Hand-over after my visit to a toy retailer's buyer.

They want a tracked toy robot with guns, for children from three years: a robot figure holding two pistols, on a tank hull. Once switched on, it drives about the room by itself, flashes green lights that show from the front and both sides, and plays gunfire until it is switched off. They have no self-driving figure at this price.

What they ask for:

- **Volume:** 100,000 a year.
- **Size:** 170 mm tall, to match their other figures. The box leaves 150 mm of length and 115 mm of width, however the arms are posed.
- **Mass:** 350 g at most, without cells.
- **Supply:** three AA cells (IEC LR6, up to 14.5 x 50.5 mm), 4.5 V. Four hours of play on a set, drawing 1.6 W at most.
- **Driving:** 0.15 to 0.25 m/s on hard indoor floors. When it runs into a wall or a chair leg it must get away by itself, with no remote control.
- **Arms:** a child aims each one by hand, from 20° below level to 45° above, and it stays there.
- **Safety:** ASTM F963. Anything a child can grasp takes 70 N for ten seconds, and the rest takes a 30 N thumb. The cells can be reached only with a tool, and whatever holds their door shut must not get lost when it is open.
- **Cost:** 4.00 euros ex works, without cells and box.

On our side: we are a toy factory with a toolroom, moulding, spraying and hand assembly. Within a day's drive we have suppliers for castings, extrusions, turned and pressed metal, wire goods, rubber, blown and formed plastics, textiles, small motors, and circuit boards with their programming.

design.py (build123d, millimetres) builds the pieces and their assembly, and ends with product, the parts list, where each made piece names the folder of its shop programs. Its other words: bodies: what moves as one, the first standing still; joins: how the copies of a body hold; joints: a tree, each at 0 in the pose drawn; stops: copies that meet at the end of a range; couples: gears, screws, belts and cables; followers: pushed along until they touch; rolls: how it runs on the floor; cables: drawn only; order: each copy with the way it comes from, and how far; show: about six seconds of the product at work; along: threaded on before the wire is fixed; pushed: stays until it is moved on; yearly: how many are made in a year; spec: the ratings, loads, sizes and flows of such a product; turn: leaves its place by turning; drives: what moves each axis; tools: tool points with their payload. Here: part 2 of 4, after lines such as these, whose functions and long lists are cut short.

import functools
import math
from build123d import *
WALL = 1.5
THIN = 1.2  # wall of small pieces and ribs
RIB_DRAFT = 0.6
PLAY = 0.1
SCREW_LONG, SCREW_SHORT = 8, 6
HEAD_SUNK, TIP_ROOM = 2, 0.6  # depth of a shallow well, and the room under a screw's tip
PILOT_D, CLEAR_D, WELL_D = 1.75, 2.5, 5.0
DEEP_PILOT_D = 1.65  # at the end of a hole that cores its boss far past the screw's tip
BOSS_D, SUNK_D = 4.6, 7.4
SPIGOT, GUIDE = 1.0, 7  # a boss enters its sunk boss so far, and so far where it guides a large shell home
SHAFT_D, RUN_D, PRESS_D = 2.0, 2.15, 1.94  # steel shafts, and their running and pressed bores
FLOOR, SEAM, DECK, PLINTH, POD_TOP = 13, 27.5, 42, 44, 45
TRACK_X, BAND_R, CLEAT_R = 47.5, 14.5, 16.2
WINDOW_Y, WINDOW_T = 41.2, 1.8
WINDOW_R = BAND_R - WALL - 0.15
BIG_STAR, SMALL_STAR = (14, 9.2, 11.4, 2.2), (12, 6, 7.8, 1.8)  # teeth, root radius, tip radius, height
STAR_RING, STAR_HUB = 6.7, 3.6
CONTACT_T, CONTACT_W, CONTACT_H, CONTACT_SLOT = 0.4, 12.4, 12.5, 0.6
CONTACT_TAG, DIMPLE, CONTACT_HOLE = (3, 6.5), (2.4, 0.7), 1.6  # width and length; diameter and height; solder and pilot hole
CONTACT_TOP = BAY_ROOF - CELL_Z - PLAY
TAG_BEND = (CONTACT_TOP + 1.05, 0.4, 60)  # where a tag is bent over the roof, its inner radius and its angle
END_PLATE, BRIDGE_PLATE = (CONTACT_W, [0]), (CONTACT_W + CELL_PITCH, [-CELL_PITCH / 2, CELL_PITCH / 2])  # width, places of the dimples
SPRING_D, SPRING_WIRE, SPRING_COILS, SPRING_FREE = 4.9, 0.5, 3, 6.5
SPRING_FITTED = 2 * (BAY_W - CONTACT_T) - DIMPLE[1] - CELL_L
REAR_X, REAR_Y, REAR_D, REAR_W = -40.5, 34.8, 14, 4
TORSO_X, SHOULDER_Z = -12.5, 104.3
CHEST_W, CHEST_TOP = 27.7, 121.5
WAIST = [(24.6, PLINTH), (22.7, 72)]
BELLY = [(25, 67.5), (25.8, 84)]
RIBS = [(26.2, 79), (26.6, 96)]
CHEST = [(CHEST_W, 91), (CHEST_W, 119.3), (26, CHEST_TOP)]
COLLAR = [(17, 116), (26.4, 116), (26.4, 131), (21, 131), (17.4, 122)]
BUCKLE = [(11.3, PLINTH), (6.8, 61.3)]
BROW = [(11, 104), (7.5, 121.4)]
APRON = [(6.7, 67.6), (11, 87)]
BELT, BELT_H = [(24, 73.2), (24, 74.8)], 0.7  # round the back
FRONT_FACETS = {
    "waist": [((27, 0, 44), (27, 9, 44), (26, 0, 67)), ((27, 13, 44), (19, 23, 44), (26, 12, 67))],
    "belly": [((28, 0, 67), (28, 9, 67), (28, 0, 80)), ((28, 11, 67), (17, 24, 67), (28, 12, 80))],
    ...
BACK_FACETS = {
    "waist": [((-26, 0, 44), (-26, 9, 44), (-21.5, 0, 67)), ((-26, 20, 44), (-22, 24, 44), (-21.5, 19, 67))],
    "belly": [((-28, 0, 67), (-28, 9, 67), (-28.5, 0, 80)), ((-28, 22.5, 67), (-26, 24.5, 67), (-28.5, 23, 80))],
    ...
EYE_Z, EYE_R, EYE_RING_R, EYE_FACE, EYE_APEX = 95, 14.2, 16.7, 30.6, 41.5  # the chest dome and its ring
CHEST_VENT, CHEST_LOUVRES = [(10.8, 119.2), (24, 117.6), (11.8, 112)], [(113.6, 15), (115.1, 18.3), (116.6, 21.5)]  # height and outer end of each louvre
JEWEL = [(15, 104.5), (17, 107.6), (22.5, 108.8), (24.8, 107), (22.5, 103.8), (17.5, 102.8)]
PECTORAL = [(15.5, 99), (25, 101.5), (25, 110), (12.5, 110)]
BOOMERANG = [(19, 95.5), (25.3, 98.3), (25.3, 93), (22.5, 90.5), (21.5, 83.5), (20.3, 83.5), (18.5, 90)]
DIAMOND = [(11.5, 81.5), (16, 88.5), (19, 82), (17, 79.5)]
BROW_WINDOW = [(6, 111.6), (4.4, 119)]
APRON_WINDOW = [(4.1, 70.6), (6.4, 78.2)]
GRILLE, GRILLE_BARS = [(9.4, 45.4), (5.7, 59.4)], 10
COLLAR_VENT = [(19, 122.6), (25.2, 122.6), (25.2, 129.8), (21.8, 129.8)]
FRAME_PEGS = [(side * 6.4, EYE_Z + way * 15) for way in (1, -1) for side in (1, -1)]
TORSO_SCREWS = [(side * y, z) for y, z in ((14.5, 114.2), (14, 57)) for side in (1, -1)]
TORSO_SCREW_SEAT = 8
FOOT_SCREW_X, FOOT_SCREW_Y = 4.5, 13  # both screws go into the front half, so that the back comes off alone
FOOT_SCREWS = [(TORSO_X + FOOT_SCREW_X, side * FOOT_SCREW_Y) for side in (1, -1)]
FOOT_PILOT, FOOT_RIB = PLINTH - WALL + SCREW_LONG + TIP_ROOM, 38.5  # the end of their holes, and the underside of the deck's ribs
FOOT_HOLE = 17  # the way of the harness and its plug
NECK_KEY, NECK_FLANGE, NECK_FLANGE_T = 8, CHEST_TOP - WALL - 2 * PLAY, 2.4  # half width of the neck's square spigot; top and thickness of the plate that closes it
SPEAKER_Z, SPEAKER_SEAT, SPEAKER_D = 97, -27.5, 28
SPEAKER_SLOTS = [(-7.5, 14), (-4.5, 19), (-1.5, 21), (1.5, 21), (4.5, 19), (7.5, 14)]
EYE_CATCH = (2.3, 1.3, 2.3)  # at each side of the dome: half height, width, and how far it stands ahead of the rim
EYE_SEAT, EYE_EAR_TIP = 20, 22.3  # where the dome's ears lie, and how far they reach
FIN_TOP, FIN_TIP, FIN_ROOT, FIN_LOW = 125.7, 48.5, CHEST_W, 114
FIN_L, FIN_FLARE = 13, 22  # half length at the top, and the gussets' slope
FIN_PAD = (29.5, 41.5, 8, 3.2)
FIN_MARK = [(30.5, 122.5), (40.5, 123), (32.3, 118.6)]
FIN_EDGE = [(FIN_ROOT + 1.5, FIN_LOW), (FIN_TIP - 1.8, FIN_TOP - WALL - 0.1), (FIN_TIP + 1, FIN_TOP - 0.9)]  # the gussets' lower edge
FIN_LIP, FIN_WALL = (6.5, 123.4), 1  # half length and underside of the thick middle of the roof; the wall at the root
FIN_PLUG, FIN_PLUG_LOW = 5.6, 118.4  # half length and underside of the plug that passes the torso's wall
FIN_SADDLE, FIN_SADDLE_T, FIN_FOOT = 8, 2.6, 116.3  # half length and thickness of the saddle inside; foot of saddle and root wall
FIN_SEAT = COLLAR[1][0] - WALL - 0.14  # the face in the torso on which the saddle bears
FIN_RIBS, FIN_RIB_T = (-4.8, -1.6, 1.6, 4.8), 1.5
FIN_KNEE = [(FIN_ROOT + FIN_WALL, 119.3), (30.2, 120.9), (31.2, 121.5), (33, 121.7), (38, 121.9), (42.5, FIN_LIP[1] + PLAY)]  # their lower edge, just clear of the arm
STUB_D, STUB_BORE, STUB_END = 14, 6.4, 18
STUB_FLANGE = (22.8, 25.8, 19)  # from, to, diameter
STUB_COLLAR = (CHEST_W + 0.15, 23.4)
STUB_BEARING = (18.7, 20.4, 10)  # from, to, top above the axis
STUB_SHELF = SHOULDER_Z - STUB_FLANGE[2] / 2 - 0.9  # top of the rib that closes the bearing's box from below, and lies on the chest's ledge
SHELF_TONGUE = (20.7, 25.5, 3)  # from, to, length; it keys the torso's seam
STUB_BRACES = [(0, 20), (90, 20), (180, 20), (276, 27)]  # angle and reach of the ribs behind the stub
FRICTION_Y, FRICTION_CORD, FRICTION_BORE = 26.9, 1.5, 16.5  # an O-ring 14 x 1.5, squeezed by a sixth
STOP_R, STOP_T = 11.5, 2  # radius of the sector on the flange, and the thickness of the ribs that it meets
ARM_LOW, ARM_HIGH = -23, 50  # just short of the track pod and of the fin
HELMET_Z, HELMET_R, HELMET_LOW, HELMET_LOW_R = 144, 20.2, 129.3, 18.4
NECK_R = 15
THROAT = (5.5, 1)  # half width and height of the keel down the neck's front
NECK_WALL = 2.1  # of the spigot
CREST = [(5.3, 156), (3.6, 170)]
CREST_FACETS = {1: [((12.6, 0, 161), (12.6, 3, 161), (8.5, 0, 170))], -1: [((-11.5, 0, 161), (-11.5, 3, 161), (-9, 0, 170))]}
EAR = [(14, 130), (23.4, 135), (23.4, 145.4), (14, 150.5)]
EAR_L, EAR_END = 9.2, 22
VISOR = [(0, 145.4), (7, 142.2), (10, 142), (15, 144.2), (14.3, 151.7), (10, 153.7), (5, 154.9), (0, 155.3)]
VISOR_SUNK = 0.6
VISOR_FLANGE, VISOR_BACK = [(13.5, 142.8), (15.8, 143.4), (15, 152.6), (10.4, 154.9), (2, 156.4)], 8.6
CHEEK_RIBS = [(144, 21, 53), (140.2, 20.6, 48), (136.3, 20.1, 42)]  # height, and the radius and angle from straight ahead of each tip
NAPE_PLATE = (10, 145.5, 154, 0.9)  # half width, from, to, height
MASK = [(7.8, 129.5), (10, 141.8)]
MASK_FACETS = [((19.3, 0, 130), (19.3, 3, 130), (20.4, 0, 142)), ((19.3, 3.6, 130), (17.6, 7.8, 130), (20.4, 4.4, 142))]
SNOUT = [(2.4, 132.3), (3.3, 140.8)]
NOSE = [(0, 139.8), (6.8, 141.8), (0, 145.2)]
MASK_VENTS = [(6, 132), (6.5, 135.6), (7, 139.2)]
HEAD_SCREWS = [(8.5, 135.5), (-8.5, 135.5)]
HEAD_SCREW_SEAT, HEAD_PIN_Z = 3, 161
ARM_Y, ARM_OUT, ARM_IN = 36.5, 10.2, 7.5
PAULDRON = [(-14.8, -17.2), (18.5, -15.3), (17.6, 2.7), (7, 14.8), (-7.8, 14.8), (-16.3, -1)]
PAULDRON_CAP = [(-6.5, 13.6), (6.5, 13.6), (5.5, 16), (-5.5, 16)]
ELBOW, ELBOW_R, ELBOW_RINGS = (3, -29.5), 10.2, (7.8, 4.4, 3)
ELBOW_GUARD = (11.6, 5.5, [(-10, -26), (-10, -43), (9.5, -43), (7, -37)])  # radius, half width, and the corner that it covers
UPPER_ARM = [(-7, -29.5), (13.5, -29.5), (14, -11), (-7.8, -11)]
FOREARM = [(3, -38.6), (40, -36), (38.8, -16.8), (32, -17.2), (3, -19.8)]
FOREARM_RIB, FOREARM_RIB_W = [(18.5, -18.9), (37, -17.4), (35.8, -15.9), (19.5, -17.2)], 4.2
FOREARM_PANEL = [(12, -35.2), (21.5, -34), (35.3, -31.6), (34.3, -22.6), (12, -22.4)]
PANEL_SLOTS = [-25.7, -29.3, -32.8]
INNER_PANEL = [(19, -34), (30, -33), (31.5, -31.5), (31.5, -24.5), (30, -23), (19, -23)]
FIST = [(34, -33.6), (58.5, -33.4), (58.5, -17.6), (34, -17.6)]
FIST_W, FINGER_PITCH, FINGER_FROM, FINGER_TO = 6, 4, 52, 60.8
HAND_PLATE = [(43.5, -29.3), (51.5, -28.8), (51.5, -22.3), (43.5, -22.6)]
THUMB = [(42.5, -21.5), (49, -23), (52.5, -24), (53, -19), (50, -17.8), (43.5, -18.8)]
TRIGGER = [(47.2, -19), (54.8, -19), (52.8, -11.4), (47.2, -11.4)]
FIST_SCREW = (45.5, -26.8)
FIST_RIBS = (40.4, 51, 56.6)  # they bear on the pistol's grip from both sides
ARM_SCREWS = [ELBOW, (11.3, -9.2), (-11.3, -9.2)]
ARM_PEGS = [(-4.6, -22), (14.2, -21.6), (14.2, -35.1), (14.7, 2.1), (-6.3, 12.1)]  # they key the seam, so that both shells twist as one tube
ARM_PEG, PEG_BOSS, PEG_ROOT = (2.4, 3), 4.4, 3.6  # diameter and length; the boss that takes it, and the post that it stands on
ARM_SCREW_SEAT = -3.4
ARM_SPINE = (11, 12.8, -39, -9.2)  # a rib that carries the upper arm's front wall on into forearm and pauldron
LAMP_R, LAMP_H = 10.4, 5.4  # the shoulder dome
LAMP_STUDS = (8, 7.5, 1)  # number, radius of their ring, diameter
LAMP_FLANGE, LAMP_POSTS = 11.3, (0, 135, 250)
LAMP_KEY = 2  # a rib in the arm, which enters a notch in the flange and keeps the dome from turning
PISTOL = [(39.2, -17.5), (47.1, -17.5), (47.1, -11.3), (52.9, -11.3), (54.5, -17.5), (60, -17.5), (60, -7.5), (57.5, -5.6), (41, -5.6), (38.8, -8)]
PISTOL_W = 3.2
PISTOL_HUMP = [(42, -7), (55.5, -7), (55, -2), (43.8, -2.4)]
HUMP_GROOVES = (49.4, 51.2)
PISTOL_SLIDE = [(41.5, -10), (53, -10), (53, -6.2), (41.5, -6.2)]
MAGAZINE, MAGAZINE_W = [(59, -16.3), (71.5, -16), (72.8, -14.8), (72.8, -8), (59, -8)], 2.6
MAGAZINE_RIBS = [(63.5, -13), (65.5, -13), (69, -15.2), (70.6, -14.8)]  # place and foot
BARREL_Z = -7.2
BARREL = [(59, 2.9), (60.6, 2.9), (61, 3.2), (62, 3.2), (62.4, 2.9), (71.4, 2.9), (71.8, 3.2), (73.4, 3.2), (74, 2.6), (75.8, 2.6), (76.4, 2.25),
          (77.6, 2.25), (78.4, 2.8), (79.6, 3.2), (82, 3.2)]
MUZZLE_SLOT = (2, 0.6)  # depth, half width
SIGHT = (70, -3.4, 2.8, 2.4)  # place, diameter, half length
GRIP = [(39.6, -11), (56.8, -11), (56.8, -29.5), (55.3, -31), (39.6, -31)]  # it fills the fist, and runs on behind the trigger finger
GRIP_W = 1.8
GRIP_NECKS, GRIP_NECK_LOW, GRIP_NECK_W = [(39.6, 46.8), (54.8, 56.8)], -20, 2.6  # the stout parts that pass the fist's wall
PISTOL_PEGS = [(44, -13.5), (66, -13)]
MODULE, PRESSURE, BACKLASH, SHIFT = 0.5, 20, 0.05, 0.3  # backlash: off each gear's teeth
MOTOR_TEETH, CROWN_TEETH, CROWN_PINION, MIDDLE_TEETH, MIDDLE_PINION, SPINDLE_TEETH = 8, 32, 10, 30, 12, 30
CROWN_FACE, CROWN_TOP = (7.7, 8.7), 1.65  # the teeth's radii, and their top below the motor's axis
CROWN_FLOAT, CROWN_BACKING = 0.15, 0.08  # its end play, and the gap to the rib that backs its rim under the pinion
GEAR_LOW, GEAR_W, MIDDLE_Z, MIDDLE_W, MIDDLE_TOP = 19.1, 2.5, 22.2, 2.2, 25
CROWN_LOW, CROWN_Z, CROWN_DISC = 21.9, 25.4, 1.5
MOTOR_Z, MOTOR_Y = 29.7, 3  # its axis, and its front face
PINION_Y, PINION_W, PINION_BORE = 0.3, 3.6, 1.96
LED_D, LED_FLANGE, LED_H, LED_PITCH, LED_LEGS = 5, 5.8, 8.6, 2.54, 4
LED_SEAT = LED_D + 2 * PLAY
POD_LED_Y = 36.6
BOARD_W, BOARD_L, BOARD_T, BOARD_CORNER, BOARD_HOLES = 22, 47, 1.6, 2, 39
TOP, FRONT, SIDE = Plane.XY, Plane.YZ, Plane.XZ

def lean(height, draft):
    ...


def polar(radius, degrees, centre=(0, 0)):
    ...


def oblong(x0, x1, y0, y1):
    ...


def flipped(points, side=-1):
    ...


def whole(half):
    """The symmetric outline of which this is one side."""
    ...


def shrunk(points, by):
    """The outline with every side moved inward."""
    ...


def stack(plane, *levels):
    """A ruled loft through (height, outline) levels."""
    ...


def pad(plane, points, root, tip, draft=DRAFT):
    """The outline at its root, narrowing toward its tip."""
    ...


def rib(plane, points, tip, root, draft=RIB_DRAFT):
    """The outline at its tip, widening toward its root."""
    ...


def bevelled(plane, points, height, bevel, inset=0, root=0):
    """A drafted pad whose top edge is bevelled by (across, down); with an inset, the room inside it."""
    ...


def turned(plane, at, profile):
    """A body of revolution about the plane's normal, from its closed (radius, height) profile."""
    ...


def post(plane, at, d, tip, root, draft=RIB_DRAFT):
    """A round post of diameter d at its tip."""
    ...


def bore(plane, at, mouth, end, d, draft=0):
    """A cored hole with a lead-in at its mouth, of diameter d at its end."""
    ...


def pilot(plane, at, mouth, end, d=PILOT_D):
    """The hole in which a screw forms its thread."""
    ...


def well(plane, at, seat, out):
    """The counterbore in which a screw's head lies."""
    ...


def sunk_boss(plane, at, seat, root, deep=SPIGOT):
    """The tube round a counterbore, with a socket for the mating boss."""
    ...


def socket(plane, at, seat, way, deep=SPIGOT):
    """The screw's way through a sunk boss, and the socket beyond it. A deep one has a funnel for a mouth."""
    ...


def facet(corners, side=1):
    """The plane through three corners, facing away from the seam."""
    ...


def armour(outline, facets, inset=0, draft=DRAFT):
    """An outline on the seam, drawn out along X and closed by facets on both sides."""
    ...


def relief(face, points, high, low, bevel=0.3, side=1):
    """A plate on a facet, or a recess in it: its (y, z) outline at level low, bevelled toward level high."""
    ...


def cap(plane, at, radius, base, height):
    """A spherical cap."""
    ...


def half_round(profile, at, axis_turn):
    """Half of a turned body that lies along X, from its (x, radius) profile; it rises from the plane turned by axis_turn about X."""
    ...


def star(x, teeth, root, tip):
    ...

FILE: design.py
def make_track_window():
    """Flat, with its inner face at z = 0."""
    big, small = (-TRACK_X, 0, TRACK_X), (-TRACK_X / 2, TRACK_X / 2)
    face, reach = WINDOW_T + BIG_STAR[3], WINDOW_Y - POD_LED_Y - 1
    nose = LED_H - 1 - LED_D / 2 - reach  # where the lamp's round end begins
    with BuildPart() as window:
        with BuildSketch():
            SlotCenterToCenter(2 * TRACK_X, 2 * WINDOW_R)
        extrude(amount=WINDOW_T)
        add([pad(TOP, star(x, *size[:3]), WINDOW_T - 0.2, WINDOW_T + size[3], 4) for size, places in ((BIG_STAR, big), (SMALL_STAR, small)) for x in places])
        add([turned(TOP, (x, 0), [(STAR_RING - 1.4, face - 0.2), (STAR_RING, face - 0.2), (STAR_RING - 0.3, face + 0.7), (STAR_RING - 1.1, face + 0.7)]) for x in big])
        add([cap(TOP, (x, 0), STAR_HUB + 0.4, face - 0.2, 1.1) for x in big] + [cap(TOP, (x, 0), 2.8, WINDOW_T + SMALL_STAR[3] - 0.2, 1.4) for x in small])
        add([post(TOP, (x, 0), 2.4, face + 1.4, face, 10) for x in big])
        add([post(TOP, (x, 0), 2 * (size[1] - 1.3), size[3], -0.5, 4) for size, places in ((BIG_STAR, big), (SMALL_STAR, small)) for x in places], mode=Mode.SUBTRACT)
        add(post(TOP, (0, 0), LED_D + 2.4, -reach, BIG_STAR[3] + 0.3))  # the lamp's socket; its end is domed, so that the hub keeps its wall
        add([post(TOP, (0, 0), LED_SEAT, nose, -reach - 0.5), cap(TOP, (0, 0), LED_SEAT / 2, nose, LED_SEAT / 2)], mode=Mode.SUBTRACT)
    return window.part


TAG_HOLE = (0, CONTACT_TOP + CONTACT_TAG[1] - 1.6)
TAG_ALLOWANCE = math.radians(TAG_BEND[2]) * (TAG_BEND[1] + CONTACT_T / 2)
TAG_HINGE = (0, TAG_BEND[0], CONTACT_T + TAG_BEND[1])
TAG_SET = Location(TAG_HINGE, (TAG_BEND[2], 0, 0)) * Pos(0, -TAG_HINGE[1] - TAG_ALLOWANCE, -TAG_HINGE[2])  # takes the tag's end from flat to bent


def contact_blank(width, dimples):
    # Flat, with its back at z = 0 and the cell's axis at y = 0. A dimple meets a cell's cap, or centres a spring
    with BuildPart() as plate:
        with BuildSketch():
            with BuildLine():
                Polyline(*contact_outline(width), close=True)
            make_face()
            with Locations(TAG_HOLE):
                Circle(CONTACT_HOLE / 2, mode=Mode.SUBTRACT)
        extrude(amount=CONTACT_T)
        d, h = DIMPLE
        add([post(TOP, (x, 0), d, CONTACT_T + h, CONTACT_T, 45) for x in dimples])
        add([post(TOP, (x, 0), d, h, 0, 45) for x in dimples], mode=Mode.SUBTRACT)
    return plate.part


def contact_outline(width):
    top, w, tag = CONTACT_TOP, width / 2 - PLAY, CONTACT_TAG[0] / 2
    return whole([(w, top - CONTACT_H), (w, top - 1.5), (w - 0.5, top), (tag, top), (tag, top + CONTACT_TAG[1])])


def contact_plate(width, dimples):
    """As fitted: its tag has passed the bay's roof, and is bent over it."""
    blank, (start, _, angle), tag = contact_blank(width, dimples), TAG_BEND, CONTACT_TAG[0] / 2
    section = Face(Wire.make_polygon([(x, start, z) for x, z in oblong(-tag, tag, 0, CONTACT_T)]))
    with BuildPart() as plate:
        add(blank.split(SIDE.offset(-start), Keep.TOP))
        add(Solid.revolve(section, angle, Axis(TAG_HINGE, (1, 0, 0))))
        add(TAG_SET * blank.split(SIDE.offset(-start - TAG_ALLOWANCE), Keep.BOTTOM))
    return plate.part


def make_end_contact():
    return contact_plate(*END_PLATE)


def make_bridge_contact():
    return contact_plate(*BRIDGE_PLATE)


def make_cell_spring():
    with BuildPart() as spring:
        with BuildSketch():
            Circle(SPRING_D / 2)
            Circle(SPRING_D / 2 - SPRING_WIRE, mode=Mode.SUBTRACT)
        extrude(amount=SPRING_FITTED)
    return spring.part


def make_rear_wheel():
    """About its axis, with its middle at z = 0."""
    r, w = REAR_D / 2, REAR_W / 2
    side = [(0, w - 0.05), (2.3, w - 0.05), (2.4, 0.7), (r - 1.6, 0.7), (r - 1.5, w - 0.2), (r - 0.6, w - 0.2), (r - 0.1, w - 0.8)]
    with BuildPart() as wheel:
        with BuildSketch(SIDE):
            with BuildLine():
                Polyline(*side, (r, 0), *[(x, -z) for x, z in side[::-1]], close=True)
            make_face()
        revolve(axis=Axis.Z)
        add(hub_bore(RUN_D, 0.05 - w, w), mode=Mode.SUBTRACT)
    return wheel.part


# Torso, about the middle of its seam
@functools.cache
def torso_skin(way, inset=0):
    """The outer form of the front (1) or back (-1) half; with an inset, the room inside it."""
    facets = FRONT_FACETS if way > 0 else BACK_FACETS
    tiers = dict(waist=WAIST, belly=BELLY, ribs=RIBS, chest=CHEST, buckle=BUCKLE, brow=BROW, apron=APRON)
    with BuildPart() as skin:
        add([armour(whole(outline), facets[name], inset) for name, outline in tiers.items() if name in facets and name not in ("brow", "apron", "buckle")])
        add([armour(flipped(COLLAR, side), facets["collar"], inset) for side in (1, -1)])
        if way > 0:
            for name in ("buckle", "brow", "apron"):
                add(armour(whole(tiers[name]), facets[name], inset).split(FRONT.offset(15), Keep.TOP))
            add(post(FRONT, (0, EYE_Z), 2 * (EYE_RING_R - inset), EYE_FACE + 1, 15, 3) & frame_form(inset))
    return skin.part


def chest_trim():
    upper, middle, lower = FRONT_FACETS["chest"][:3]
    parts = []
    for side in (1, -1):
        parts.append(relief(middle, PECTORAL, 0.8, -1, 1.2, side))
        parts.append(relief(middle, shrunk(JEWEL, -0.9), 2.4, 0, 1.1, side))
        parts.append(relief(lower, BOOMERANG, 1.1, -3.5, 0.25, side))
        parts.append(relief(FRONT_FACETS["ribs"][1], DIAMOND, 1.2, -1, 0.8, side))
        parts.append(relief(upper, shrunk(CHEST_VENT, -0.9), 0.6, -0.6, 0.35, side))
    return parts


def chest_louvres():
    foot = CHEST_VENT[0][0] + 0.4
    return [relief(FRONT_FACETS["chest"][0], oblong(foot, end, z - 0.45, z + 0.45), 0.25, -0.4, 0.25, side) for z, end in CHEST_LOUVRES for side in (1, -1)]


def chest_recesses():
    parts = [relief(FRONT_FACETS["brow"][0], whole(BROW_WINDOW), -0.4, 1, 0.2), relief(FRONT_FACETS["apron"][0], whole(APRON_WINDOW), -0.4, 1, 0.2)]
    for side in (1, -1):
        parts.append(relief(FRONT_FACETS["chest"][0], CHEST_VENT, -0.2, 1, 0.3, side))
        parts.append(relief(FRONT_FACETS["ribs"][1], shrunk(DIAMOND, 1.5), 0.6, 1.6, 0.2, side))
        for z0, z1 in ((0, 0.28), (0.36, 0.64), (0.72, 1)):
            edge = lambda a, b, t: tuple(p + (q - p) * t for p, q in zip(COLLAR_VENT[a], COLLAR_VENT[b]))
            parts.append(relief(FRONT_FACETS["collar"][0], [edge(0, 3, z0), edge(1, 2, z0), edge(1, 2, z1), edge(0, 3, z1)], -0.45, 0.3, 0.15, side))
    (w0, z0), (w1, z1) = GRILLE
    for k in range(GRILLE_BARS):
        bar = [(w0 + (w1 - w0) * t, z0 + (z1 - z0) * t) for t in (k / GRILLE_BARS, (k + 0.7) / GRILLE_BARS)]
        parts.append(relief(FRONT_FACETS["buckle"][0], whole(bar), -0.4, 0.1, 0.2))
    return parts


def along_seam(side, y0, y1, z0, z1, tip, way):
    """A rib that runs from tip to the far wall of that half."""
    return rib(FRONT, flipped(oblong(y0, y1, z0, z1), side), way * tip, way * 35)


def torso_ribs(way):
    # Shoulder bearings, boxed in to the side walls; the arms' stops, and the seats of the fins' saddles
    (y0, y1, high), clear, parts = STUB_BEARING, STUB_FLANGE[2] / 2 + 0.4, []
    top, past_guide = SHOULDER_Z + high, TORSO_SCREW_SEAT + WALL + GUIDE + 0.5
    for side in (1, -1):
        parts.append(along_seam(side, y0, y1, STUB_SHELF - WALL / 2, top, 0, way))
        parts.append(along_seam(side, y0, CHEST_W, STUB_SHELF - WALL, STUB_SHELF, 0, way))
        parts.append(along_seam(side, y0 + 0.5, CHEST_W, SHOULDER_Z - STOP_T, SHOULDER_Z - 0.03, clear, way))
        parts.append(along_seam(side, y0 + 0.5, CHEST_W, top - WALL, top, STOP_R - 1, way))
        parts.append(along_seam(side, FIN_SEAT, CHEST_W, FIN_FOOT - 0.3, CHEST_TOP - 1, 0, way))
        parts.append(along_seam(side, TORSO_SCREWS[0][0], y0 + 0.5, top - WALL, top, past_guide if way > 0 else 0, way))  # ties the bearing to the screw's boss
        if way > 0:  # ties the foot's channel to the boss above it
            y, z = TORSO_SCREWS[2]
            parts.append(along_seam(side, y - WALL / 2, y + WALL / 2, FOOT_PILOT + THIN / 2, z, past_guide, way))
    return parts


def shelf_tongue(side, play):
    (y0, y1, length), low, high = SHELF_TONGUE, STUB_SHELF - WALL - 2 * play, STUB_SHELF + 2 * play
    return stack(FRONT, *[(x, flipped(oblong(y0 - play + by, y1 + play - by, low + lean(x - 1, RIB_DRAFT), high - lean(x - 1, RIB_DRAFT)), side)) for x, by in ((1, 0), (0.6 - length, 0.04), (-length - 2 * play, 0.4))])


def foot_bosses():
    # Two channels run back from the front wall, and take the deck's screws in their closed ends
    return [rib(FRONT, oblong(y - BOSS_D / 2, y + BOSS_D / 2, PLINTH + 1, FOOT_PILOT + THIN), FOOT_SCREW_X - BOSS_D / 2, 35) for _, y in FOOT_SCREWS]


def foot_cores():
    """The screws' holes and the hollows of both channels, which open under the foot."""
    half = BOSS_D / 2 - THIN
    hollows = [rib(TOP, oblong(FOOT_SCREW_X + BOSS_D / 2, 23.5, y - half, y + half), FOOT_PILOT, PLINTH - 1) for _, y in FOOT_SCREWS]
    return [*hollows, *(pilot(TOP, (FOOT_SCREW_X, y), PLINTH + PLAY, FOOT_PILOT) for _, y in FOOT_SCREWS)]


def seam_notches(way):
    # Half of each opening that the two halves close round, with a lead-in at the seam
    def notch(outline, depth, ease):
        return stack(FRONT, (-way * 0.1, shrunk(outline, -ease)), (way, shrunk(outline, -PLAY)), (way * depth, outline))

    parts = [notch(oblong(-NECK_KEY, NECK_KEY, CHEST_TOP - 2.5, CHEST_TOP + 1), NECK_KEY + PLAY, 0.6)]
    parts.append(post(TOP, (0, 0), FOOT_HOLE, PLINTH + 2.5, PLINTH - 1, 0))
    for side in (1, -1):
        for d, y0, y1 in ((FRICTION_BORE, CHEST_W - 2, CHEST_W + 1), (STUB_D + 2 * PLAY, STUB_BEARING[0] - 1, STUB_BEARING[1] + 1)):
            parts.append(post(SIDE, (0, SHOULDER_Z), d, -side * y0, -side * y1, 0))
            parts.append(stack(FRONT, *[(way * x, oblong(side * y0, side * y1, SHOULDER_Z - h, SHOULDER_Z + h)) for x, h in ((-0.1, d / 2 + 0.5), (2, d / 2 - 0.5))]))
        parts.append(notch(flipped(oblong(FIN_SEAT - 1, CHEST_W + 1, FIN_PLUG_LOW - 0.03, FIN_TOP + 0.03), side), FIN_PLUG + PLAY, 0.4))
    return parts


EYE_SCREWS = [(0, EYE_Z + way * BOARD_HOLES / 2) for way in (1, -1)]


def make_torso_front():
    tip = TORSO_SCREW_SEAT + WALL
    with BuildPart() as room:
        add(torso_skin(1, WALL))
        add([*torso_ribs(1), *foot_bosses()], mode=Mode.SUBTRACT)
        add([post(FRONT, at, BOSS_D, tip, 33) for at in TORSO_SCREWS] + [post(FRONT, at, BOSS_D, EYE_SEAT, 33) for at in EYE_SCREWS], mode=Mode.SUBTRACT)
        add(post(FRONT, (0, EYE_Z), 2 * (EYE_R + 0.2), EYE_FACE + 1, 24))
    with BuildPart() as torso:
        add(torso_skin(1))
        add(chest_trim())
        add(room.part, mode=Mode.SUBTRACT)
        add([*seam_notches(1), *chest_recesses(), *foot_cores()], mode=Mode.SUBTRACT)
        add([*chest_louvres(), shelf_tongue(1, 0), shelf_tongue(-1, 0)])
        add([pilot(FRONT, at, tip, 22 if at[1] > EYE_Z else 23.5, DEEP_PILOT_D) for at in TORSO_SCREWS] + [pilot(FRONT, at, EYE_SEAT, EYE_SEAT + 5.8) for at in EYE_SCREWS], mode=Mode.SUBTRACT)
        add([post(FRONT, at, 1.7, EYE_FACE - 4, EYE_FACE + 1, 0) for at in FRAME_PEGS], mode=Mode.SUBTRACT)
    return torso.part


def make_torso_back():
    # The back, with its speaker seat and slots
    r = SPEAKER_D / 2
    seat = [(r - 2, SPEAKER_SEAT), (r + PLAY, SPEAKER_SEAT), (r + 0.15, SPEAKER_SEAT + 1.6), (r + 0.4, SPEAKER_SEAT + 2), (r + 1.25, SPEAKER_SEAT + 2), (r + 1.4, -35), (r - 2.15, -35)]
    with BuildPart() as room:
        add(torso_skin(-1, WALL))
        add([*torso_ribs(-1), turned(FRONT, (0, SPEAKER_Z), seat)], mode=Mode.SUBTRACT)
        add([sunk_boss(FRONT, at, TORSO_SCREW_SEAT, -35, GUIDE) for at in TORSO_SCREWS], mode=Mode.SUBTRACT)
    with BuildPart() as torso:
        add(torso_skin(-1))
        add(armour(whole(BELT), BACK_FACETS["belly"], -BELT_H).split(FRONT.offset(-15), Keep.BOTTOM))
        add(room.part, mode=Mode.SUBTRACT)
        add([sunk_boss(FRONT, at, TORSO_SCREW_SEAT, 0, GUIDE) for at in TORSO_SCREWS])
        add([*seam_notches(-1), shelf_tongue(1, PLAY / 2), shelf_tongue(-1, PLAY / 2)], mode=Mode.SUBTRACT)
        add([cut for at in TORSO_SCREWS for cut in (well(FRONT, at, TORSO_SCREW_SEAT, -35), socket(FRONT, at, TORSO_SCREW_SEAT, 1, GUIDE))], mode=Mode.SUBTRACT)
        add([pad(FRONT, oblong(-length / 2 + 1, length / 2 - 1, SPEAKER_Z + z - 0.8, SPEAKER_Z + z + 0.8), -35, SPEAKER_SEAT - 0.5, 0) for z, length in SPEAKER_SLOTS], mode=Mode.SUBTRACT)
    return torso.part


def frame_form(inset):
    """The faces of brow, ring and apron, moved inward."""
    face = EYE_FACE - inset
    with BuildPart() as form:
        add(pad(FRONT, oblong(-40, 40, 50, 140), 10, face, 0))
        for name in ("brow", "apron"):
            split(bisect_by=facet(FRONT_FACETS[name][0]).offset(-inset), keep=Keep.BOTTOM)
    return form.part


def make_chest_frame():
    with BuildPart() as frame:
        add(post(FRONT, (0, EYE_Z), 2 * EYE_RING_R - 0.4, EYE_FACE + THIN, 22, 3))
        add([rib(FRONT, shrunk(whole(outline), 0.7), EYE_FACE + 2, 22, 2) for outline in (BROW, APRON)])
        add(frame_form(-THIN), mode=Mode.INTERSECT)
        add(frame_form(0), mode=Mode.SUBTRACT)
        add([pad(FRONT, whole(outline), EYE_FACE + 2, 22, 2) for outline in (BROW_WINDOW, APRON_WINDOW)], mode=Mode.SUBTRACT)
        add(post(FRONT, (0, EYE_Z), 2 * (EYE_R + 0.1), 22, EYE_FACE + 2, 1), mode=Mode.SUBTRACT)
        add([post(FRONT, at, 1.55, EYE_FACE - 2.6, EYE_FACE + 0.5) & frame_form(-THIN / 2) for at in FRAME_PEGS])
    return frame.part


def make_chest_dome():
    """About its axis; heights are ahead of the torso's seam."""
    low, rim = EYE_SEAT - WALL, EYE_FACE + 2.5
    with BuildPart() as dome:
        with BuildSketch(SIDE):
            with BuildLine():
                for wall in (0, WALL - 0.1):
                    Line((EYE_R + 0.05 - wall, low), (EYE_R - 0.15 - wall, rim))
                    ThreePointArc((EYE_R - 0.15 - wall, rim), (12.5 - wall * 0.8, rim + 3.6 - wall * 0.55), (9.2 - wall * 0.45, EYE_APEX - 2.3 - wall * 0.9))
                    TangentArc((0, EYE_APEX - wall), (9.2 - wall * 0.45, EYE_APEX - 2.3 - wall * 0.9), tangent=(1, 0))
                Line((0, EYE_APEX), (0, EYE_APEX - wall))
                Line((EYE_R + 0.05, low), (EYE_R + 0.05 - wall, low))
            make_face()
        revolve(axis=Axis.Z)
        add(cap(TOP, (0, 0), 3.6, EYE_APEX - 0.6, 1.7))
        spoke = stack(FRONT, *[(r, [(-w, z - 1), (w, z - 1), (w * 0.5, z + h), (-w * 0.5, z + h)]) for r, w, z, h in ((4.4, 0.7, EYE_APEX - 0.5, 0.4), (8, 1.3, EYE_APEX - 1.6, 0.7), (11, 1.6, EYE_APEX - 3.3, 0.6))])
        add([spoke.rotate(Axis.Z, angle) for angle in range(45, 360, 90)])
        half, wide, ahead = EYE_CATCH
        for way in (1, -1):
            add(pad(TOP, oblong(way * (EYE_R - wide), way * (EYE_R - 0.4), -half, half), rim - 0.5, rim + ahead, 2))
            add(pad(TOP, [(x, way * y) for x, y in whole([(4.5, EYE_R - 1), (2.8, EYE_EAR_TIP - 1.2), (1.4, EYE_EAR_TIP)])], low, EYE_SEAT, 2))  # ears
            add(post(TOP, (0, way * BOARD_HOLES / 2), CLEAR_D, EYE_SEAT + 1, low - 1, 0), mode=Mode.SUBTRACT)
    return dome.part


# Helmet, about the middle of its seam
def helmet_round(way, inset):
    """The crown and the neck."""
    r, knee = HELMET_R - inset, -8
    base = CHEST_TOP + PLAY + inset
    with BuildPart() as crown:
        with BuildSketch(FRONT):
            with BuildLine():
                ThreePointArc((0, HELMET_Z + r), polar(r, 40, (0, HELMET_Z)), polar(r, knee, (0, HELMET_Z)))
                Polyline(polar(r, knee, (0, HELMET_Z)), (HELMET_LOW_R - inset * 0.85, HELMET_LOW + inset), (NECK_R - inset, HELMET_LOW + inset - 0.3),
                         (NECK_R + 0.3 - inset, base + 0.3), (0, base), (0, HELMET_Z + r))
            make_face()
        revolve(axis=Axis.Z, revolution_arc=180)
    return crown.part if way < 0 else crown.part.rotate(Axis.Z, 180)


@functools.cache
def head_skin(way, inset=0):
    """The outer form of the front (1) or back (-1) half; with an inset, the room inside it."""
    ear_end = [((way * (EAR_L + 0.6), 16, 135), (way * EAR_L, EAR_END, 135), (way * (EAR_L + 0.6), 16, 145)),
               ((way * 0.6, EAR[1][0], 135), (way * 0.6, EAR[1][0], 145), (way * EAR_L, EAR_END, 135))]
    with BuildPart() as skin:
        add(helmet_round(way, inset))
        add(armour(whole(CREST), CREST_FACETS[way], inset, 1.5))
        add([armour(flipped(EAR, side), ear_end, inset, 2) for side in (1, -1)])
        key = NECK_KEY - inset * NECK_WALL / WALL
        add(pad(FRONT, oblong(-key, key, NECK_FLANGE - (0 if inset else WALL), CHEST_TOP + 1 + 2 * inset), 0, way * key))
        if not inset:
            add(bevelled(FRONT, oblong(-NECK_KEY - 2, NECK_KEY + 2, NECK_FLANGE - NECK_FLANGE_T, NECK_FLANGE), way * (NECK_KEY + 2), (0.4, 0.7)))
    return skin.part


def face_trim():
    """Mouth guard, nose and throat."""
    flat = MASK_FACETS[0]
    parts = [armour(whole(MASK), MASK_FACETS).split(FRONT.offset(12), Keep.TOP), relief(flat, whole(SNOUT), 0.9, -0.5, 0.6)]
    parts.append(relief(flat, whole([(2.4, 130), (2.5, 131.6)]), 0.7, -0.5, 0.3))
    parts.append(stack(FRONT, (17.6, whole(NOSE)), (21.4, [(y / 12, 141.6 + (z - 141.6) / 3) for y, z in whole(NOSE)])))
    keel = ((NECK_R - 1.5, THROAT[0], 0.3), (NECK_R + THROAT[1], 0.3, 0.5))
    parts.append(stack(FRONT, *[(x, oblong(-half, half, CHEST_TOP + 0.2 + rise, HELMET_LOW + 1 - rise)) for x, half, rise in keel]))
    return parts


def cheek_ribs():
    """Three gussets on each side, from the ear's edge to the cheek."""
    parts = []
    for z, r, angle in CHEEK_RIBS:
        x, y = polar(r, angle)
        levels = ((EAR_L - 1, EAR_END - 0.2, 0.8), (EAR_L + 0.4, EAR_END - 0.3, 0.75), (x, y, 0.55))
        parts += [stack(FRONT, *[(ahead, flipped(oblong(y - 2.5, edge, z - half, z + half), side)) for ahead, edge, half in levels]) for side in (1, -1)]
    return parts


def visor_window(by=0):
    return rib(FRONT, shrunk(whole(VISOR), by), VISOR_BACK, HELMET_R + 2)


def make_helmet_front():
    tip = HEAD_SCREW_SEAT + WALL
    with BuildPart() as room:
        add(head_skin(1, WALL))
        add([post(FRONT, at, BOSS_D, tip, HELMET_R) for at in HEAD_SCREWS], mode=Mode.SUBTRACT)
        add(post(FRONT, (0, HEAD_PIN_Z), 4.2, 0, HELMET_R), mode=Mode.SUBTRACT)
    with BuildPart() as helmet:
        add(head_skin(1))
        add(cheek_ribs())
        add(visor_window(), mode=Mode.SUBTRACT)
        add(face_trim())
        add(room.part, mode=Mode.SUBTRACT)
        add([relief(MASK_FACETS[1], oblong(y - 1.3, y + 1.3, z - 1.1, z + 1.1), -0.45, 0.3, 0.25, side) for y, z in MASK_VENTS for side in (1, -1)], mode=Mode.SUBTRACT)
        add([relief(CREST_FACETS[1][0], oblong(-2.6, 2.6, 163 + 1.3 * k, 164 + 1.3 * k), -0.3, 0.1, 0.2) for k in range(5)], mode=Mode.SUBTRACT)
        add([pilot(FRONT, at, tip, tip + SCREW_LONG + 1) for at in HEAD_SCREWS], mode=Mode.SUBTRACT)
        add(bore(FRONT, (0, HEAD_PIN_Z), 0, 10, 1.92, RIB_DRAFT), mode=Mode.SUBTRACT)
    return helmet.part


def visor_ball(radius):
    return Pos(0, 0, HELMET_Z) * Solid.make_sphere(radius, Plane.XY.rotated((0, 0, 90)))


def make_helmet_back():
    with BuildPart() as room:
        add(head_skin(-1, WALL))
        add(post(FRONT, (0, HEAD_PIN_Z), 2.8, 0, -HELMET_R), mode=Mode.SUBTRACT)
        add([sunk_boss(FRONT, at, HEAD_SCREW_SEAT, -HELMET_R) for at in HEAD_SCREWS], mode=Mode.SUBTRACT)
    with BuildPart() as helmet:
        add(head_skin(-1))
        half, low, high, height = NAPE_PLATE
        add(pad(FRONT, oblong(-half, half, low, high), -10, -HELMET_R - 2, 2) & visor_ball(HELMET_R + height))
        add([post(FRONT, at, SUNK_D - 0.4, 1 - HELMET_LOW_R, -10) for at in HEAD_SCREWS])
        add(room.part, mode=Mode.SUBTRACT)
        add([sunk_boss(FRONT, at, HEAD_SCREW_SEAT, 0) for at in HEAD_SCREWS])
        add(post(FRONT, (0, HEAD_PIN_Z), 1.9, 3, -1))
        add([cut for at in HEAD_SCREWS for cut in (well(FRONT, at, HEAD_SCREW_SEAT, -25), socket(FRONT, at, HEAD_SCREW_SEAT, 1))], mode=Mode.SUBTRACT)
    return helmet.part


def make_visor():
    with BuildPart() as visor:
        add(visor_window(PLAY + 0.02) & visor_ball(HELMET_R - VISOR_SUNK))
        add(pad(FRONT, whole(VISOR_FLANGE), VISOR_BACK, HELMET_R, RIB_DRAFT) & visor_ball(HELMET_R - WALL - 0.03))
        add(visor_ball(HELMET_R - WALL - THIN), mode=Mode.SUBTRACT)
    return visor.part


# Arms. The right one is drawn, level, about its shoulder axis; outward is -Y.
def arm_depth(way):
    return ARM_OUT if way > 0 else -ARM_IN

@functools.cache
def arm_skin(way, inset=0):
    """The outer form of the outer (1) or inner (-1) shell; with an inset, the room inside it."""
    depth = arm_depth(way)
    slim = depth - way * 1
    r = ELBOW_R - inset
    with BuildPart() as skin:
        add(bevelled(SIDE, PAULDRON, depth, (2.7, 3) if way > 0 else (1.6, 1.8), inset))
        add(bevelled(SIDE, UPPER_ARM, depth - way * 2.2, (1, 1.4), inset))
        add(bevelled(SIDE, FOREARM, slim, (2, 2.4), inset))
        add(turned(SIDE, ELBOW, [(0, 0), (r, 0), (r - 0.15, depth - way * (3.4 + inset / 2)), (r - 1.6, slim - way * (inset + 0.4)), (0, slim - way * (inset + 0.4))]))
        add(bevelled(SIDE, FIST, way * FIST_W, (1.2, 1.5), inset))
    return skin.part


def fingers(way):
    parts = []
    for k in range(4):
        z = FIST[2][1] - (k + 0.5) * FINGER_PITCH + 0.05
        bar = lambda tip, half: [(FINGER_FROM - half / 2, z - half), (tip - 1, z - half), (tip, z - half / 2), (tip, z + half / 2), (tip - 1, z + half), (FINGER_FROM - half / 2, z + half)]
        parts.append(stack(SIDE, (0, bar(FINGER_TO, 1.9)), (way * (FIST_W - 2.4), bar(FINGER_TO - 0.4, 1.8)), (way * (FIST_W - 0.2), bar(FINGER_TO - 1.3, 1.7)), (way * (FIST_W + 0.7), bar(FINGER_TO - 2.8, 1.1))))
    return parts


def pauldron_bands(way):
    """The ribbed band down the front of the pauldron, and the cap on top."""
    (x0, z0), (x1, z1), (x2, z2) = PAULDRON[1:4]
    band = [(x0 - 1, z0 + 0.3), (x0 + 0.6, z0 + 0.3), (x1 + 0.6, z1 + 0.25), (x2 + 1.6, z2 - 0.9), (x2 + 0.2, z2 - 1.8), (x1 - 1, z1 - 0.4)]
    parts = [pad(SIDE, band, 0, way * 4.6, 1.5), pad(SIDE, PAULDRON_CAP, 0, way * 5.5, 3)]
    for (ax, az), (bx, bz) in (((x0 + 0.4, z0 + 3), (x1 + 0.7, z1 - 3)), ((x1 - 1.3, z1 + 2.3), (x2 + 3.1, z2 - 2.7))):
        out = Vector(bz - az, ax - bx).normalized()
        parts.append(pad(SIDE, [(ax - out.X, az - out.Y), (ax + out.X * 0.6, az + out.Y * 0.6), (bx + out.X * 0.6, bz + out.Y * 0.6), (bx - out.X, bz - out.Y)], 0, way * 1.7, 3))
    return parts


def arm_trim(way):
    face = arm_depth(way) - way
    parts = [*fingers(way), *pauldron_bands(way), pad(SIDE, TRIGGER, 0, way * (PISTOL_W - 0.1), 3), pad(SIDE, FOREARM_RIB, 0, way * FOREARM_RIB_W, 3)]
    r, half, corner = ELBOW_GUARD
    parts.append(post(SIDE, ELBOW, 2 * r, 0, way * half, -2) & pad(SIDE, corner, 0, way * (half + 1), 2))
    ring, groove, button = ELBOW_RINGS
    if way > 0:
        parts.append(turned(SIDE, ELBOW, [(0, face - 1), (ring, face - 1), (ring - 0.2, face + 0.7), (ring - 0.9, face + 1.2), (groove + 0.5, face + 1.2), (groove, face + 0.3), (button + 0.3, face + 0.3), (button - 0.4, face + 1.3), (0, face + 1.5)]))
        panel = pad(SIDE, FOREARM_PANEL, face - 1, face + 1.3, 10)
        parts.append(panel.split(Plane(SIDE.from_local_coords((FOREARM_PANEL[3][0] - 4, 0, face + 1.3)), z_dir=(1, -4, 0)), Keep.BOTTOM))
        parts.append(pad(SIDE, shrunk(HAND_PLATE, -0.5), FIST_W - 0.5, FIST_W + 0.7, 25))
    else:
        parts.append(pad(SIDE, INNER_PANEL, face + 0.5, face - 0.7, 25))
        parts.append(bevelled(SIDE, THUMB, -FIST_W - 1.9, (1.1, 1.2), root=1.6 - FIST_W))
    return parts


def grip_slot(way):
    """The grip's way behind the trigger finger, and through the top of the fist."""
    top = FIST[2][1]
    necks = [pad(SIDE, oblong(x0 - 0.15, x1 + 0.15, GRIP_NECK_LOW - 0.2, top + 1), -way, way * (GRIP_NECK_W + PLAY), 0) for x0, x1 in GRIP_NECKS]
    return [*necks, pad(SIDE, oblong(GRIP_NECKS[0][1], GRIP_NECKS[1][0] + 0.5, GRIP_NECK_LOW, TRIGGER[2][1] + 1), -way, way * (GRIP_W + PLAY), 0)]


def fist_ribs(way):
    tip, root, (_, z) = way * (GRIP_W + PLAY), way * FIST_W, FIST_SCREW
    upright = [rib(SIDE, oblong(x - THIN / 2, x + THIN / 2, FIST[0][1], FIST[2][1]), tip, root) for x in FIST_RIBS]
    return [*upright, rib(SIDE, oblong(FIST_RIBS[0], FIST_RIBS[-1], z - THIN / 2, z + THIN / 2), tip, root)]


@functools.cache
def outer_arm():
    tip, face = ARM_SCREW_SEAT + WALL, ARM_OUT - 1
    bosses, (x, z) = [*ARM_SCREWS, FIST_SCREW], ARM_SCREWS[-1]
    with BuildPart() as room:
        add(arm_skin(1, WALL))
        add(post(SIDE, (0, 0), 2 * (LAMP_FLANGE + PLAY), ARM_OUT - WALL, 3))
        add([post(SIDE, at, BOSS_D + 2 * PLAY, 0, ARM_OUT) for at in bosses] + [rib(SIDE, oblong(*ARM_SPINE), 0, ARM_OUT), *fist_ribs(1)], mode=Mode.SUBTRACT)
        add(rib(SIDE, oblong(PAULDRON[-1][0], -LAMP_R - 2 * PLAY, -LAMP_KEY / 2, LAMP_KEY / 2), ARM_OUT - WALL - THIN, ARM_OUT), mode=Mode.SUBTRACT)
        add([post(SIDE, at, PEG_BOSS, 0, ARM_OUT) for at in ARM_PEGS] + [rib(SIDE, oblong(PAULDRON[-1][0], x, z - WALL, z + WALL), 0, ARM_OUT)], mode=Mode.SUBTRACT)
    with BuildPart() as shell:
        add(arm_skin(1))
        add(arm_trim(1))
        add([room.part, *grip_slot(1), post(SIDE, (0, 0), 2 * (LAMP_R + PLAY), ARM_OUT + 1, ARM_OUT - 2, 0)], mode=Mode.SUBTRACT)
        add([post(SIDE, at, BOSS_D, tip, 0) for at in bosses])
        add([pad(SIDE, oblong(FOREARM_PANEL[0][0] + 0.8, FOREARM_PANEL[1][0] - 1, slot - 0.7, slot + 0.7), face + 1.5, face + 0.3, 10) for slot in PANEL_SLOTS], mode=Mode.SUBTRACT)
        add(pad(SIDE, shrunk(HAND_PLATE, 0.7), FIST_W + 0.9, FIST_W + 0.3, 25), mode=Mode.SUBTRACT)
        add([pilot(SIDE, at, tip, ARM_SCREW_SEAT + SCREW_LONG + TIP_ROOM if at == FIST_SCREW else ARM_OUT - 1.8) for at in bosses], mode=Mode.SUBTRACT)
        add([post(SIDE, at, ARM_PEG[0] + PLAY, 2 * ARM_PEG[1], -1) for at in ARM_PEGS], mode=Mode.SUBTRACT)
    return shell.part


def shoulder_stub():
    # Collar, O-ring seat, flange with its stop sector, and journal
    (y0, y1, flange), (collar_y, collar) = STUB_FLANGE, STUB_COLLAR
    r = STUB_D / 2
    steps = [(0, ARM_Y - ARM_IN + 0.5), (collar / 2 + 0.1, ARM_Y - ARM_IN + 0.5), (collar / 2, collar_y), (r, collar_y), (r, y1), (flange / 2, y1), (flange / 2 - 0.05, y0), (r + 0.03, y0), (r - 0.03, STUB_END + 0.4), (r - 0.4, STUB_END), (0, STUB_END)]
    front, rear = -ARM_LOW, 180 - ARM_HIGH
    sector = [polar(r + 0.5, front), polar(STOP_R, front), polar(STOP_R, front + 15), polar(flange / 2 + 0.5, 90), polar(STOP_R, rear - 15), polar(STOP_R, rear), polar(r + 0.5, rear)]
    # The sector runs on past the flange, almost to the bearing, since the stops' ribs lap it by only 1.6
    return [turned(SIDE, (0, 0), [(radius, y - ARM_Y) for radius, y in steps]), pad(SIDE, sector, y1 - ARM_Y, STUB_BEARING[1] + 0.6 - ARM_Y, 0)]


@functools.cache
def inner_arm():
    floor, web, r, length = WALL - ARM_IN, STUB_COLLAR[0] - ARM_Y, ARM_PEG[0] / 2 - 0.02, ARM_PEG[1]
    with BuildPart() as room:
        add(arm_skin(-1, WALL))
        add([sunk_boss(SIDE, at, ARM_SCREW_SEAT, -ARM_IN) for at in ARM_SCREWS] + [rib(SIDE, oblong(*ARM_SPINE), ARM_SCREW_SEAT + WALL + SPIGOT + PLAY, -ARM_IN)], mode=Mode.SUBTRACT)
        add([post(SIDE, FIST_SCREW, SUNK_D, ARM_SCREW_SEAT + WALL, -ARM_IN), *fist_ribs(-1)], mode=Mode.SUBTRACT)
        add([rib(SIDE, oblong(LED_FLANGE / 2 + 1, reach, -THIN / 2, THIN / 2), -1, -ARM_IN).rotate(Axis.Y, -angle) for angle, reach in STUB_BRACES], mode=Mode.SUBTRACT)
        add([post(SIDE, at, PEG_ROOT, 0, -ARM_IN) for at in ARM_PEGS], mode=Mode.SUBTRACT)
    with BuildPart() as shell:
        add(arm_skin(-1))
        add([*arm_trim(-1), *shoulder_stub()])
        add([room.part, *grip_slot(-1)], mode=Mode.SUBTRACT)
        add([post(SIDE, polar(LAMP_R - 0.3, angle), 2.2, ARM_OUT - WALL - THIN - 0.03, floor - 0.3) for angle in LAMP_POSTS])  # press the dome home
        add([turned(SIDE, at, [(0, -1), (r + 0.03, -1), (r, length - 0.5), (r - 0.3, length), (0, length)]) for at in ARM_PEGS])
        add(post(SIDE, (0, 0), LED_SEAT, web, floor + 1, 0), mode=Mode.SUBTRACT)  # the lamp goes in through the stub, up to its flange, with its lead and plug behind it
        add(post(SIDE, (0, 0), STUB_BORE, web, STUB_END - ARM_Y - 1), mode=Mode.SUBTRACT)
        add([cut for at in (*ARM_SCREWS, FIST_SCREW) for cut in (well(SIDE, at, ARM_SCREW_SEAT, -ARM_IN - 2), socket(SIDE, at, ARM_SCREW_SEAT, 1))], mode=Mode.SUBTRACT)
        add([pad(SIDE, oblong(x, x + 1, -31.5, -25), -ARM_IN, 0.7 - ARM_IN, 15) for x in (22, 25, 28)], mode=Mode.SUBTRACT)
    return shell.part


def make_right_outer_arm():
    return outer_arm()


def make_right_inner_arm():
    return inner_arm()


def make_left_outer_arm():
    return mirror(outer_arm(), SIDE)


def make_left_inner_arm():
    return mirror(inner_arm(), SIDE)


def muzzle_slot(way):
    (end, r), (depth, half) = BARREL[-1], MUZZLE_SLOT
    return pad(SIDE, oblong(end - depth, end + 1, BARREL_Z - r - 1, BARREL_Z + r + 1), -way * PLAY, way * half, 3)


def pistol_half(way):
    """The right (1) or left (-1) half of either pistol."""
    x, z, d, half = SIGHT
    with BuildPart() as pistol:
        add(bevelled(SIDE, PISTOL, way * PISTOL_W, (0.5, 0.6)))
        add([bevelled(SIDE, PISTOL_HUMP, way * (PISTOL_W - 0.4), (0.6, 0.7)), bevelled(SIDE, MAGAZINE, way * MAGAZINE_W, (0.6, 0.7)), pad(SIDE, GRIP, 0, way * GRIP_W)])
        add([pad(SIDE, oblong(x0, x1, GRIP_NECK_LOW, PISTOL[0][1] + 1), 0, way * GRIP_NECK_W) for x0, x1 in GRIP_NECKS])
        add(pad(SIDE, PISTOL_SLIDE, way * (PISTOL_W - 0.8), way * (PISTOL_W + 0.4), 15))
        add([pad(SIDE, oblong(a, a + 1.1, -9.6, -6.2), way * 2.5, way * (PISTOL_W + 0.7), 8) for a in (40.3, 43.4)])
        add([pad(SIDE, oblong(a, a + 1.1, low, -10.6), way * 1.8, way * (MAGAZINE_W + 0.4), 8) for a, low in MAGAZINE_RIBS])
        add([pad(SIDE, oblong(a, a + 0.9, -5.4, -1.5), way * (PISTOL_W - 0.2), way * (PISTOL_W - 0.8), 10) for a in HUMP_GROOVES], mode=Mode.SUBTRACT)
        add(half_round(BARREL, (0, 0, BARREL_Z), 90 * way))
        add([post(SIDE, (x, z), d, way * half, 0, 2), post(SIDE, (PISTOL_HUMP[2][0] - 1.4, -2.8), 2.4, way * PISTOL_W, 0, 2), post(SIDE, (58, -5.2), 2, way * 1.8, 0, 2)])
        add([muzzle_slot(way), post(SIDE, FIST_SCREW, BOSS_D + 0.4, way * 3, -way, 0)], mode=Mode.SUBTRACT)
        add(pad(SIDE, oblong(46, 57.5, -9.8, -7), -way * 0.1, way * (PISTOL_W - THIN), 3), mode=Mode.SUBTRACT)  # cores the slide
        if way > 0:
            add([post(SIDE, at, 1.5, -1.1, 0.5) for at in PISTOL_PEGS])
        else:
            add([post(SIDE, at, 1.6, -1.3, 0.5, 3) for at in PISTOL_PEGS], mode=Mode.SUBTRACT)
    return pistol.part


def make_pistol_right_half():
    return pistol_half(1)


def make_pistol_left_half():
    return pistol_half(-1)


def make_shoulder_dome():
    """About its axis, with the arm's outer face at z = 0."""
    with BuildPart() as dome:
        with BuildSketch(SIDE):
            with BuildLine():
                Polyline((LAMP_R - 0.1, 0), (LAMP_R, -WALL), (LAMP_FLANGE, -WALL), (LAMP_FLANGE, -WALL - THIN), (LAMP_R - THIN, -WALL - THIN), (LAMP_R - THIN - 0.1, -0.2))
                TangentArc((0, LAMP_H - THIN), (LAMP_R - THIN - 0.1, -0.2), tangent=(1, 0))
                Line((0, LAMP_H - THIN), (0, LAMP_H))
                TangentArc((0, LAMP_H), (5.2, LAMP_H - 1), tangent=(1, 0))
                Polyline((5.2, LAMP_H - 1), (5.6, LAMP_H - 0.6), (6.8, LAMP_H - 0.9), (7.3, LAMP_H - 1.7))
                ThreePointArc((7.3, LAMP_H - 1.7), (9.3, 2.1), (LAMP_R - 0.1, 0))
            make_face()
        revolve(axis=Axis.Z)
        count, ring, d = LAMP_STUDS
        add([post(TOP, polar(ring, k * 360 / count), d, LAMP_H - 0.9, LAMP_H - 2.6, 4) for k in range(count)])
        add(pad(TOP, oblong(-LAMP_FLANGE - 1, -LAMP_R - 0.05, -LAMP_KEY / 2 - PLAY, LAMP_KEY / 2 + PLAY), -WALL - THIN - PLAY, PLAY - WALL, 0), mode=Mode.SUBTRACT)
    return dome.part


def fin_hood(inset):
    """The left fin's outer form, or the room under it."""
    level = lambda z, tip: shrunk(oblong(-FIN_L - lean(FIN_TOP - z, FIN_FLARE), FIN_L + lean(FIN_TOP - z, FIN_FLARE), FIN_ROOT + lean(FIN_TOP - z, RIB_DRAFT) - 2 * inset, tip + 2 * inset), inset * 1.06)
    with BuildPart() as hood:
        add(stack(TOP, (FIN_LOW - inset, level(FIN_LOW - inset, FIN_TIP)), (FIN_TOP - inset, level(FIN_TOP - inset, FIN_TIP))))
        y0, y1, half, high = FIN_PAD
        add(pad(TOP, shrunk(oblong(-half - 1, half + 1, y0 - 0.8, y1 + 0.8), inset), FIN_TOP - 2, FIN_TOP + high - inset, 14))
    return hood.part


def fin_under(edge):
    """All that lies below a (y, z) line."""
    return stack(FRONT, *[(x, [*edge, (edge[-1][0], FIN_LOW - 5), (edge[0][0], FIN_LOW - 5)]) for x in (-30, 30)])


def fin_plug():
    # Plug and saddle grip the torso's wall over their whole height, so that the fin neither droops nor lifts
    face = FIN_SEAT - 0.04
    saddle = whole([(FIN_SADDLE, face - FIN_SADDLE_T), (FIN_SADDLE, face - 0.5), (FIN_SADDLE - 0.8, face)])
    return [pad(TOP, saddle, FIN_TOP, FIN_FOOT, RIB_DRAFT), pad(TOP, oblong(-FIN_PLUG, FIN_PLUG, face - 1, FIN_ROOT + 0.5), FIN_TOP, FIN_PLUG_LOW, RIB_DRAFT)]


def make_shoulder_fin():
    gusset = ((FIN_L, 30, FIN_TOP), (FIN_L, 40, FIN_TOP), (FIN_L + lean(10, FIN_FLARE), 30, FIN_TOP - 10))
    (lip, lip_low), root, top = FIN_LIP, FIN_ROOT + FIN_WALL, FIN_TOP + FIN_PAD[3]
    with BuildPart() as bracing:
        add([rib(TOP, oblong(x - FIN_RIB_T / 2, x + FIN_RIB_T / 2, root - 0.5, FIN_KNEE[-1][0]), FIN_FOOT + 1, top) for x in FIN_RIBS])
        add(fin_under([(FIN_ROOT, FIN_KNEE[0][1]), *FIN_KNEE, (FIN_TIP, FIN_KNEE[-1][1])]), mode=Mode.SUBTRACT)
        add(rib(TOP, oblong(-2 * FIN_L, 2 * FIN_L, FIN_ROOT - 2, root + 0.05), FIN_FOOT, top))
    with BuildPart() as fin:
        add(fin_hood(0))
        add([relief([(way * x, y, z) for x, y, z in gusset], shrunk(FIN_MARK, -0.6), 0.35, -0.5, 0.6) for way in (1, -1)])
        add([fin_hood(WALL) - bracing.part, fin_under(FIN_EDGE)], mode=Mode.SUBTRACT)
        add(pad(TOP, oblong(-lip, lip, FIN_PAD[1] - 1.2, FIN_TIP - 0.3), FIN_TOP - 0.6, lip_low, 5))
        add(pad(TOP, oblong(-FIN_L + 0.3, FIN_L - 0.3, COLLAR[1][0] - 0.05, FIN_ROOT + 0.3), FIN_TOP, CHEST_TOP + PLAY, RIB_DRAFT))
        add(fin_plug())
        add([rib(TOP, oblong(way * 0.8, way * (FIN_PLUG - 2.4), FIN_SEAT - 0.6, FIN_SEAT + 1.3), FIN_PLUG_LOW + 2.4, FIN_TOP + 1) for way in (1, -1)], mode=Mode.SUBTRACT)  # cores the plug
    return fin.part


# Gears, each with a tooth on +X
def involute(angle):
    return math.tan(angle) - angle


def tooth_half(teeth, module, shift, radius, degrees=PRESSURE):
    """Half the angle that a tooth takes at this radius."""
    pressure, pitch = math.radians(degrees), module * teeth / 2
    base = pitch * math.cos(pressure)
    thickness = module * (math.pi / 2 + 2 * shift * math.tan(pressure)) - BACKLASH
    return thickness / 2 / pitch + involute(pressure) - involute(math.acos(base / max(radius, base)))


def spur(teeth, shift, z0, z1):
    pitch = MODULE * teeth / 2
    root, tip = pitch + MODULE * (shift - 1.25), pitch + MODULE * (shift + (1 if teeth > 10 else 0.9))
    start = max(root, pitch * math.cos(math.radians(PRESSURE)))
    spot = lambda k, way, r: Vector(*polar(r, k * 360 / teeth + way * math.degrees(tooth_half(teeth, MODULE, shift, r))), z0)
    edges = []
    for k in range(teeth):
        for way in (-1, 1):
            edges.append(Edge.make_three_point_arc(*(spot(k, way, r) for r in (start, (start + tip) / 2, tip))))
            if start > root:
                edges.append(Edge.make_line(spot(k, way, root), spot(k, way, start)))
        edges += [Edge.make_line(spot(k, -1, tip), spot(k, 1, tip)), Edge.make_line(spot(k, 1, root), spot(k + 1, -1, root))]
    return Solid.extrude(Face(Wire(edges)), (0, 0, z1 - z0))


def hub_bore(d, mouth, end):
    """A shaft's bore on the Z axis, right through."""
    return bore(TOP, (0, 0), mouth, end + math.copysign(1, end - mouth), d)


def pressed_bore(mouth, end):
    """Its lead-in is short, and leaves a land for the shaft's shoulder."""
    return hub_bore(PRESS_D, mouth + math.copysign(0.2, mouth - end), end)


def crown_tooth(radius):
    """The section of a crown tooth at this radius: the rack that the motor's pinion rolls on there."""
    rolling, base = radius * MOTOR_TEETH / CROWN_TEETH, MODULE * MOTOR_TEETH / 2 * math.cos(math.radians(PRESSURE))
    slope = math.tan(max(math.acos(base / rolling), math.radians(PRESSURE - 2)))
    half = rolling * (math.pi / MOTOR_TEETH - tooth_half(MOTOR_TEETH, MODULE, SHIFT, rolling)) - BACKLASH
    levels = (CROWN_Z + CROWN_DISC - 0.05, MOTOR_Z - CROWN_TOP)
    return whole([(half + slope * (MOTOR_Z - rolling - z), z) for z in levels])


def make_motor_pinion():
    with BuildPart() as pinion:
        add(spur(MOTOR_TEETH, SHIFT, 0, PINION_W))
        add(post(TOP, (0, 0), PINION_BORE, -1, PINION_W + 1, 0), mode=Mode.SUBTRACT)
    return pinion.part


def make_crown_gear():
    top = MOTOR_Z - CROWN_FLOAT
    tooth = stack(FRONT, *[(r, crown_tooth(r)) for r in CROWN_FACE])
    with BuildPart() as gear:
        add(spur(CROWN_PINION, SHIFT, CROWN_LOW, CROWN_Z))
        add([post(TOP, (0, 0), 2 * CROWN_FACE[1] + 0.06, CROWN_Z + CROWN_DISC, CROWN_Z, 0), post(TOP, (0, 0), 4.2, top, CROWN_Z + 1)])
        add([tooth.rotate(Axis.Z, k * 360 / CROWN_TEETH) for k in range(CROWN_TEETH)])
        add(hub_bore(RUN_D, CROWN_LOW, top), mode=Mode.SUBTRACT)
    return gear.part


def make_middle_gear():
    with BuildPart() as gear:
        add([spur(MIDDLE_PINION, SHIFT, GEAR_LOW, MIDDLE_Z), spur(MIDDLE_TEETH, -SHIFT, MIDDLE_Z, MIDDLE_Z + MIDDLE_W)])
        add(post(TOP, (0, 0), 4.6, MIDDLE_TOP, MIDDLE_Z + 1))
        add(hub_bore(RUN_D, GEAR_LOW, MIDDLE_TOP), mode=Mode.SUBTRACT)
    return gear.part
